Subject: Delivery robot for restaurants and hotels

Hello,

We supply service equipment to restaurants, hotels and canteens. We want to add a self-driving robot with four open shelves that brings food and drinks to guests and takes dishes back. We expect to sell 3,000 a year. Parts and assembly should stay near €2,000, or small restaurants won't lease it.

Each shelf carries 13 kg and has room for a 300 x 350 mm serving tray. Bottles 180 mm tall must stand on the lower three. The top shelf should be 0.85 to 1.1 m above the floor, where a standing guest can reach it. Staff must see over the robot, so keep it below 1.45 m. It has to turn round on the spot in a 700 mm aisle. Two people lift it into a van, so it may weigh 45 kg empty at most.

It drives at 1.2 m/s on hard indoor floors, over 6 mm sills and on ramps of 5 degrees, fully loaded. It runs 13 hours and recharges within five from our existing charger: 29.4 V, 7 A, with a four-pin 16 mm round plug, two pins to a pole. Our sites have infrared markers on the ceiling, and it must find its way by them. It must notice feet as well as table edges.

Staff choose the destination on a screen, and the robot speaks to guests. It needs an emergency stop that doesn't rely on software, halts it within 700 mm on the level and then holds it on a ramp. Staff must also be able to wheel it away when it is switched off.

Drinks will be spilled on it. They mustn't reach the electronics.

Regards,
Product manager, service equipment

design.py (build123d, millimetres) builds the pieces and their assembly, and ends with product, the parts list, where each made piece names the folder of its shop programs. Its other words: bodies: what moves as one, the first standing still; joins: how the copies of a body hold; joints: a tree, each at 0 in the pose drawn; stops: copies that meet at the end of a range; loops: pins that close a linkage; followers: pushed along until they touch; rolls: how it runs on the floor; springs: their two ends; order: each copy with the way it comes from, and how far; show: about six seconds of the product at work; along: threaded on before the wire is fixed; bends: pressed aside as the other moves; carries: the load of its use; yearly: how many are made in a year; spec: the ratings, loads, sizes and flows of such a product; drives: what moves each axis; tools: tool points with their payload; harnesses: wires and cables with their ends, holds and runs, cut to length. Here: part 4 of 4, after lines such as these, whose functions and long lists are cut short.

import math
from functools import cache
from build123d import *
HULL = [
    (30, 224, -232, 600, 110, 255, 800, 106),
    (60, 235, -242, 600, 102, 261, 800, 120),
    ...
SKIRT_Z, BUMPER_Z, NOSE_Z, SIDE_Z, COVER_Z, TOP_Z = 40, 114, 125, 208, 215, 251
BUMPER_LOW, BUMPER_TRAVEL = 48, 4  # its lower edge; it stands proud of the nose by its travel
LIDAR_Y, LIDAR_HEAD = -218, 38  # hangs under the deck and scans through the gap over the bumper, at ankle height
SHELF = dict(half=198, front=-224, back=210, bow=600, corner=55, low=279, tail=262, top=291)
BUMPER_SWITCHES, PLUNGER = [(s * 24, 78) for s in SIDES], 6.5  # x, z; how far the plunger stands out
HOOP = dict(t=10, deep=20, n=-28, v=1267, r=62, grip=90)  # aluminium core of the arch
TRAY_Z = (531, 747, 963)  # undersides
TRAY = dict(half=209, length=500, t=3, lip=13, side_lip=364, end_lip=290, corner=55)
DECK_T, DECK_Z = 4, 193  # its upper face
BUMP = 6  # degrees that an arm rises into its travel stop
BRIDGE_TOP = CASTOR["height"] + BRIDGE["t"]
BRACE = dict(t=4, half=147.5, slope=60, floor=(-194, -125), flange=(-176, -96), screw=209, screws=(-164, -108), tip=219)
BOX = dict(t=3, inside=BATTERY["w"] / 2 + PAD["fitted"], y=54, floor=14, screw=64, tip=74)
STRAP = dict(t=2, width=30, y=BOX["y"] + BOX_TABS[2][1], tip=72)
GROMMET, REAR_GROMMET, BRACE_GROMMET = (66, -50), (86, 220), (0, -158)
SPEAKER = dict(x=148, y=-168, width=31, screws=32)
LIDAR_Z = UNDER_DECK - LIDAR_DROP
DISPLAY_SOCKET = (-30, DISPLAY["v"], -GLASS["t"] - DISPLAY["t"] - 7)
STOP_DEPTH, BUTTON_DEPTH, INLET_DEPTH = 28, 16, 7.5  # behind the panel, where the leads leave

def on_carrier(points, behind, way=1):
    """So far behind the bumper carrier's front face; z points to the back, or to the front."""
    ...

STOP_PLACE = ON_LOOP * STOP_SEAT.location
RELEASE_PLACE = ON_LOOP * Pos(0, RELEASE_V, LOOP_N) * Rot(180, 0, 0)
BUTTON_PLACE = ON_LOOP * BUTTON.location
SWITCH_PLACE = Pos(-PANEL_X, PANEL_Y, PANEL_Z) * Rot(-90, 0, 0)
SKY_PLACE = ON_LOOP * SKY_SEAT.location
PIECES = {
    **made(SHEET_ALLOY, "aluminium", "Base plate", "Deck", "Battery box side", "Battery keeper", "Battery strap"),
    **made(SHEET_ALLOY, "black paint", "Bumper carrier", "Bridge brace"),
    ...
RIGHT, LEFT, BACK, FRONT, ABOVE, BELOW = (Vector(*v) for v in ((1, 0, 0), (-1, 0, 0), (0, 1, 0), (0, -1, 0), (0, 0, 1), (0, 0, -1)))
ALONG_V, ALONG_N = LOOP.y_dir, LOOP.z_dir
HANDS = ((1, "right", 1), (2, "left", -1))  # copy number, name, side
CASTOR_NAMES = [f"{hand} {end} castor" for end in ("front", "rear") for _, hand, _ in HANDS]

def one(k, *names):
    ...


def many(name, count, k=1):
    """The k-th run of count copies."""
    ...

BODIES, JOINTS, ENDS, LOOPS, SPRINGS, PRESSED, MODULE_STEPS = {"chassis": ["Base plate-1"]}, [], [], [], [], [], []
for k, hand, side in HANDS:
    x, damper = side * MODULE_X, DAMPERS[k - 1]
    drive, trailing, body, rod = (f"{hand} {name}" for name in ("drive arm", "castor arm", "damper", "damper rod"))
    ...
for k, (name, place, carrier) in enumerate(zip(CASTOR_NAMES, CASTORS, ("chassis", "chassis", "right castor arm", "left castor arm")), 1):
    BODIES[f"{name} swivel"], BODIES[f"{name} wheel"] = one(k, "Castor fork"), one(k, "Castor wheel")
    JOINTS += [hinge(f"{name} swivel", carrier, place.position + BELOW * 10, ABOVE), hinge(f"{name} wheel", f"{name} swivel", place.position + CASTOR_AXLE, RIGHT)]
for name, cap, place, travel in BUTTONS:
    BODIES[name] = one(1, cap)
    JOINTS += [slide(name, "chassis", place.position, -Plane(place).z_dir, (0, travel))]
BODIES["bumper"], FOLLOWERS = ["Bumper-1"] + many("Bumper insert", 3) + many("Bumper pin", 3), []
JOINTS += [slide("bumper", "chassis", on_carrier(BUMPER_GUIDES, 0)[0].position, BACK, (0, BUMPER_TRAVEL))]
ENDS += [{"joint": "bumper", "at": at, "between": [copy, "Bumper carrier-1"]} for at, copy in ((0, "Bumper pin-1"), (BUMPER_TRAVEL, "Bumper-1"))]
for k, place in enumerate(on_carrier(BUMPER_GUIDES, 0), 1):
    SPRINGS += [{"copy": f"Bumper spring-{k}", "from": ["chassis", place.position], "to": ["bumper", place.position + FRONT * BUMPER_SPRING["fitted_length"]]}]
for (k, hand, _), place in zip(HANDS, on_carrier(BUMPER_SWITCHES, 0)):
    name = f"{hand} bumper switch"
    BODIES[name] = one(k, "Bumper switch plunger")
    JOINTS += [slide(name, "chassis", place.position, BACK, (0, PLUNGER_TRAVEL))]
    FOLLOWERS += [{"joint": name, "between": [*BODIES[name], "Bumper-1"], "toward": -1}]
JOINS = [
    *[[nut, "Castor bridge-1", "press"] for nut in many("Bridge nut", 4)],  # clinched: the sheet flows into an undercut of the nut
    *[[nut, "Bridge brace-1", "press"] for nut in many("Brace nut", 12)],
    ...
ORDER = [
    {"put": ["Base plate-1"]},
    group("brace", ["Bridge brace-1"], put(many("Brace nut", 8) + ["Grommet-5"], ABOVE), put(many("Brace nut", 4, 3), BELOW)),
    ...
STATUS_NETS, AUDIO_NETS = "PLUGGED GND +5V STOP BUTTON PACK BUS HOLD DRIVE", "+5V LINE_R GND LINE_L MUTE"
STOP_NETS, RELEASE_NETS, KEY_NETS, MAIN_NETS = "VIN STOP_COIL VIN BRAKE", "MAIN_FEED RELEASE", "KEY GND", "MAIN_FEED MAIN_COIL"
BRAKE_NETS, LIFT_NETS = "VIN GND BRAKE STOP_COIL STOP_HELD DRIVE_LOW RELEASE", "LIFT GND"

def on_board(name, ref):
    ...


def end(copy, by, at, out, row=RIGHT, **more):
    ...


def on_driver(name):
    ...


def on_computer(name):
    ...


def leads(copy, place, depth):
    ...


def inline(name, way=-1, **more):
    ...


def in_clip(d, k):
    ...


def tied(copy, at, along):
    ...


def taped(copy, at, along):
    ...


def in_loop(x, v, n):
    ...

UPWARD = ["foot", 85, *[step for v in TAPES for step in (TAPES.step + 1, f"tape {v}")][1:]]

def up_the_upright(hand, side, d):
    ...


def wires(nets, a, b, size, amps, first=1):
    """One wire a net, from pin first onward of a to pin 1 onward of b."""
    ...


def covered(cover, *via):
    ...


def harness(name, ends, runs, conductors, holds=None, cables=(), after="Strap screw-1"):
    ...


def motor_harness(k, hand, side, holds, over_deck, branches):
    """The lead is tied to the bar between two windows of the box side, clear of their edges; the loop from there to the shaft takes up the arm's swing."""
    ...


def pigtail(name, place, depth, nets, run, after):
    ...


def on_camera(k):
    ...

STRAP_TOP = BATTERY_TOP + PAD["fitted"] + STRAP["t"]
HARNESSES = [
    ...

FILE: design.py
    harness(
        "Base",
        {
            "out": on_board("Power", "J4"), "status": on_board("Power", "J5"), "coil": on_board("Power", "J7"), "driver": on_driver("can"),
            "computer": on_computer("supply"), "control": on_board("Control", "J1"), "can": on_board("Control", "J2"), "main switch": inline("Main switch"),
        },
        [
            covered("braid", "right", 66, "left"), ["out", 75, (68, 122, 228), "right"], ["status", 90, (78, 120, 227), "right"], ["driver", 80, (76, 94, 227), "right"],
            covered("twisted", "coil", 175, (142, 186, 214), (130, 155, 217), (100, 120, 218), "right"), ["left", 80, (-76, 96, 228), "computer"], ["left", 115, (-68, 122, 226), (-80, 160, 228), "control"],
            covered("twisted", "left", 95, (-80, 126, 222), "can"), covered("twisted", "left", 75, (-58, 126, 208), "main switch"),
        ],
        wires("+12V GND", "out", "computer", "AWG22", 1.7) + wires(STATUS_NETS, "status", "control", "AWG26", 0.8) + wires("CANH CANL GND", "can", "driver", "AWG26", 0.05) + wires(MAIN_NETS, "coil", "main switch", "AWG26", 0.05),
        {hand: taped("Battery strap-1", (side * 32, STRAP["y"], STRAP_TOP + 3), RIGHT) for _, hand, side in HANDS},
    ),
    pigtail("Main switch", SWITCH_PLACE, BUTTON_DEPTH, MAIN_NETS, [110, (-78, 216, 170), (-REAR_GROMMET[0], REAR_GROMMET[1], DECK_Z), (-72, 208, 208)], "Strap screw-1"),
    harness(
        "Brake", {"power": on_board("Power", "J8"), "coils": on_board("Brake", "J3")},
        [["power", 125, (166, 135, 222), (180, 100, 201), "deck", 135, (183, -5, 203), (172, -34, 224), "coils"]], wires(BRAKE_NETS, "power", "coils", "AWG26", 0.12),
        {"deck": taped("Deck-1", (184, 55, DECK_Z + 1.8), BACK)},
    ),
    harness(
        "Bumper",
        {
            "control": on_board("Control", "J6"), **{hand: leads(f"Bumper switch-{k}", on_carrier(BUMPER_SWITCHES, 0, -1)[k - 1], BUTTON_DEPTH) for k, hand, _ in HANDS},
            "scanner": end("Lidar-1", "JST GH 4", (0, LIDAR_Y + LIDAR_HEAD / 2, LIDAR_Z - 9), BACK), "lidar": on_computer("lidar"),
        },
        [
            *[[hand, 115, (side * 15, -168, 82), (side * 2, BRACE_GROMMET[1], BRIDGE_TOP), (-12, BRACE_GROMMET[1], 121), "brace"] for _, hand, side in HANDS],
            ["brace", 80, (-60, -142, 120), "wall"], ["scanner", 120, (-14, -168, 138), (-50, -138, 138), "wall"],
            ["wall", 142, (-60, -78, 142), (-68, -52, 168), (-GROMMET[0] - 2, GROMMET[1] + 4, DECK_Z), (-60, -34, 203), "front", 86, "rear"],
            ["front", 75, (-62, 8, 222), "lidar"], ["rear", 90, (-72, 92, 200), "side", 95, (-148, 126, 208), "control"],
        ],
        wires("BUMP_R GND", "control", "right", "AWG26", 0.01) + wires("BUMP_L GND", "control", "left", "AWG26", 0.01, 3) + wires("+5V GND LIDAR_TX LIDAR_RX", "lidar", "scanner", "AWG28", 0.3),
        {
            "brace": taped("Bridge brace-1", (-38, BRACE_GROMMET[1], BRIDGE_TOP + BRACE["t"] + 1.8), RIGHT), "wall": taped("Battery box side-2", (-BOX["inside"] - BOX["t"] - 1.8, -106, 136), BACK),
            **{name: taped("Deck-1", (x, y, DECK_Z + 1.8), way) for name, x, y, way in (("front", -54, -15, BACK), ("rear", -56, 70, BACK), ("side", -118, 118, RIGHT))},
        },
        after="Bumper screw-1",
    ),
    harness("Serial", {"control": on_board("Control", "J3"), "computer": on_computer("serial")}, [["control", 80, (-125, 112, 228), "computer"]], wires("TX RX GND", "control", "computer", "AWG26", 0.01)),
    harness(
        "Light", {"control": on_board("Control", "J4"), "strip": end("Light strip-1", "lead", (6.5 - HULL[7][1], 90, COVER_Z - 3), RIGHT, BACK)},
        [["control", 140, (-156, 162, 213), (-180, 115, 210), (-215, 92, 212), "strip"]], wires("+5V LIGHT", "control", "strip", "AWG26", 0.6),
    ),
    motor_harness(
        *HANDS[0], {"clip": in_clip(6, 4)}, [185, (72, -78, 212), (94, -98, 198), "clip"],
        [["clip", 150, (148, -84, 208), (144, -50, 228), (134, 0, 238), "phases"], covered("sleeve", "clip", 150, (152, -86, 206), (152, -45, 230), (153, 4, 232), "encoder"), covered("twisted", "clip", 70, (150, -88, 206), (146, -72, 220), "brake")],
    ),
    motor_harness(
        *HANDS[1], {"first": in_clip(6, 1), "clip": in_clip(6, 2)}, [160, (-64, -66, 212), (-48, -84, 203), "first", 86, "clip"],
        [["clip", 145, (84, -74, 206), (86, -35, 222), (87, 2, 238), "phases"], covered("sleeve", "clip", 150, (92, -72, 212), (102, -35, 226), (107, 4, 230), "encoder"), covered("twisted", "clip", 80, (92, -86, 204), (108, -72, 220), "brake")],
    ),
    harness(
        "Sensors",
        {
            "amplifier": on_board("Audio", "J1"), "audio": on_computer("audio"),
            **{f"{hand} camera": on_camera(k) for k, hand, _ in HANDS}, **{f"{hand} depth": on_computer(f"{hand} depth") for _, hand, _ in HANDS},
        },
        [
            ["right camera", 190, (55, -145, 226), (0, -124, 226), (-40, -110, 212), "deck"], ["amplifier", 100, (-14, -109, 220), "deck"],
            ["left camera", 130, (-76, -138, 220), (-102, -95, 204), "clip"], ["deck", 66, (-102, -98, 198), "clip"], ["clip", 95, (-111, -12, 230), "left depth"], ["clip", 95, (-92, -12, 230), "right depth"],
            ["clip", 130, (-80, -26, 205), (-66, 18, 226), "audio"],
        ],
        wires(AUDIO_NETS, "audio", "amplifier", "AWG26", 0.7),
        {"deck": taped("Deck-1", (-82, -108, DECK_Z + 2.7), RIGHT), "clip": in_clip(6, 5)},
        [{"kind": "USB cable", "d": 3, "from": f"{hand} depth", "to": f"{hand} camera", "amps": 0.4} for _, hand, _ in HANDS],
    ),
    *[
        harness(
            f"{hand.capitalize()} speaker", {"board": on_board("Audio", f"J{k + 1}"), "speaker": end(f"Speaker-{k}", "lead", (side * 135, SPEAKER["y"] + SPEAKER["width"] / 2, DECK_Z + 5), BACK)},
            [covered("twisted", "board", 75, (side * 38, -130, 218), "deck", 70, (side * 107, -138, DECK_Z + 4), "speaker")], wires(nets, "board", "speaker", "AWG26", 0.5),
            {"deck": taped("Deck-1", (side * 78, -140, DECK_Z + 1.3), RIGHT)},
        )
        for (k, hand, side), nets in zip(HANDS, ("LEFT+ LEFT-", "RIGHT+ RIGHT-"))  # the channels are the robot's own left and right
    ],

    harness(
        "Head",
        {
            "display": on_computer("display"), "ceiling": on_computer("ceiling"), "screen": end("Display-1", "DF13 2x10", in_loop(*DISPLAY_SOCKET), LEFT, ALONG_V),
            "camera": end("Ceiling camera-1", "JST GH 4", (SKY_PLACE * Pos(-12, 0, 7)).position, LEFT, BACK),
        },
        [
            ["display", 105, (-148, -14, 232), "clip"], ["ceiling", 100, (-132, -10, 228), "clip"], ["clip", 140, (-166, -94, 206), (-200, -106, 228), (-225, -109, 254), *UPWARD],
            [UPWARD[-1], 145, in_loop(-228, 1200, -54), "bend", 95, in_loop(-168, 1259, -44), "core"], ["core", 125, in_loop(-85, 1235, -20), "screen"],
            ["core", 150, in_loop(-70, 1250, -42), in_loop(-42, 1275, -52), in_loop(-36, 1303, -48), "camera"],
        ],
        [],
        {"clip": in_clip(6, 3), **up_the_upright("left", -1, 6), "core": tied("Arch core-1", in_loop(-122, 1258.5, HOOP["n"]), RIGHT)},
        [{"kind": "LVDS data cable, twisted pairs", "d": 3.5, "from": "display", "to": "screen", "amps": 0.3}, {"kind": "USB cable", "d": 2.5, "from": "ceiling", "to": "camera", "amps": 0.3}],
        after="Upright screw-12",
    ),
    harness(
        "Head switches",
        {"board": on_board("Power", "J6"), **{name.lower(): inline(name) for name in ("Emergency stop", "Power button")}},
        [
            covered("sleeve", "board", 140, (170, 172, 213), (189, 130, 204), "rear", 108, "front", 130, (204, -85, 212), (224, -106, 242), *UPWARD, 145, in_loop(228, 1205, -50), "bend"),
            ["bend", 95, in_loop(172, 1278, -38), "power button"], covered("sleeve", "bend", 130, in_loop(176, 1258, -41), in_loop(140, 1257, -28), "emergency stop"),
        ],
        wires(f"{STOP_NETS} {RELEASE_NETS}", "board", "emergency stop", "AWG26", 0.12) + wires(KEY_NETS, "board", "power button", "AWG26", 0.02, 7),
        {"rear": in_clip(4, 2), "front": in_clip(4, 1), **up_the_upright("right", 1, 4)},
        after="Upright screw-12",
    ),
    pigtail("Power button", BUTTON_PLACE, BUTTON_DEPTH, KEY_NETS, [110, in_loop(135, 1286, -50), in_loop(90, 1284, -42)], "Power button nut-1"),
    harness(
        "Emergency stop lead",
        {"switch": leads("Emergency stop-1", STOP_PLACE, STOP_DEPTH), "release": leads("Brake release-1", RELEASE_PLACE, BUTTON_DEPTH), "plug": inline("Emergency stop", 1, mates="Head switches.emergency stop")},
        [["switch", 130, in_loop(0, 1262, -67), in_loop(10, 1244, -48), in_loop(34, 1254, -29), "plug"], ["release", 130, in_loop(2, 1208, -42), in_loop(25, 1245, -27), "plug"]],
        wires(STOP_NETS, "plug", "switch", "AWG26", 0.1) + wires(RELEASE_NETS, "plug", "release", "AWG26", 0.12, 5), after="Crown screw-1",
    ),
]

TRAY_LOAD = 13  # kg

product = {
    "name": "Four-shelf indoor delivery service robot",
    "yearly": 3000,
    "pieces": PIECES,
    "bodies": BODIES,
    "joins": JOINS,
    "joints": JOINTS,
    "stops": ENDS,
    "loops": LOOPS,
    "springs": SPRINGS,
    "bends": PRESSED,
    "followers": FOLLOWERS,
    # The controller speeds up at 0.5 m/s2 (0.2 on a ramp), brakes at 0.8 m/s2 at most, and limits braking torque to the rated 5 N m; the peak is for sills.
    # Down ramps it keeps to 0.7 m/s. A stop that a sensor calls for ramps down at 1.2 m/s2, in 600 mm.
    # The stop button closes the brakes at once: 0.59 m and the way rolled while they close; then they hold 97 N, against the 77 N that pull the full robot down 5 degrees.
    "drives": [{"joint": f"{hand} wheel", "by": one(k, "Motor stator", "Motor rotor"), "rated": 5, "peak": 12, "speed": 834, "brake": True} for k, hand, _ in HANDS],
    "rolls": {"along": FRONT, "wheels": [[f"{hand} wheel", f"Tyre-{k}"] for k, hand, _ in HANDS] + [[f"{name} wheel", f"Castor wheel-{k}"] for k, name in enumerate(CASTOR_NAMES, 1)]},
    "tools": [{"on": f"Tray-{k}", "at": [0, 0, z + TRAY["t"]], "payload_kg": TRAY_LOAD} for k, z in enumerate(TRAY_Z, 1)] + [{"on": "Bottom shelf-1", "at": [0, 0, SHELF["top"]], "payload_kg": TRAY_LOAD}],
    "carries": [{"on": [copy], "newtons": round(TRAY_LOAD * 9.81)} for copy in many("Tray", 3) + ["Bottom shelf-1"]],
    "harnesses": HARNESSES,
    "order": ORDER,
    "show": [
        {"light": True, "seconds": 0.5},
        {"move": {"roll": 700}, "seconds": 2},
        *[{"move": {f"{hand} {arm} arm": angle for _, hand, _ in HANDS for arm, angle in zip(("drive", "castor"), angles)}, "seconds": 0.3} for angles in ((-BUMP, 0), (0, BUMP), (0, 0))],
        *[{"move": {"bumper": pushed}, "seconds": 0.2} for pushed in (BUMPER_TRAVEL, 0)],
        {"move": {"roll": 620} | {f"{name} swivel": 180 for name in CASTOR_NAMES}, "seconds": 0.8},
        {"move": {"roll": 0}, "seconds": 2},
    ],
    "spec": {"size": [500, 516, 1288], "grams": 35000, "volts": 25.2, "watts": 45, "run_hours": 13},
}
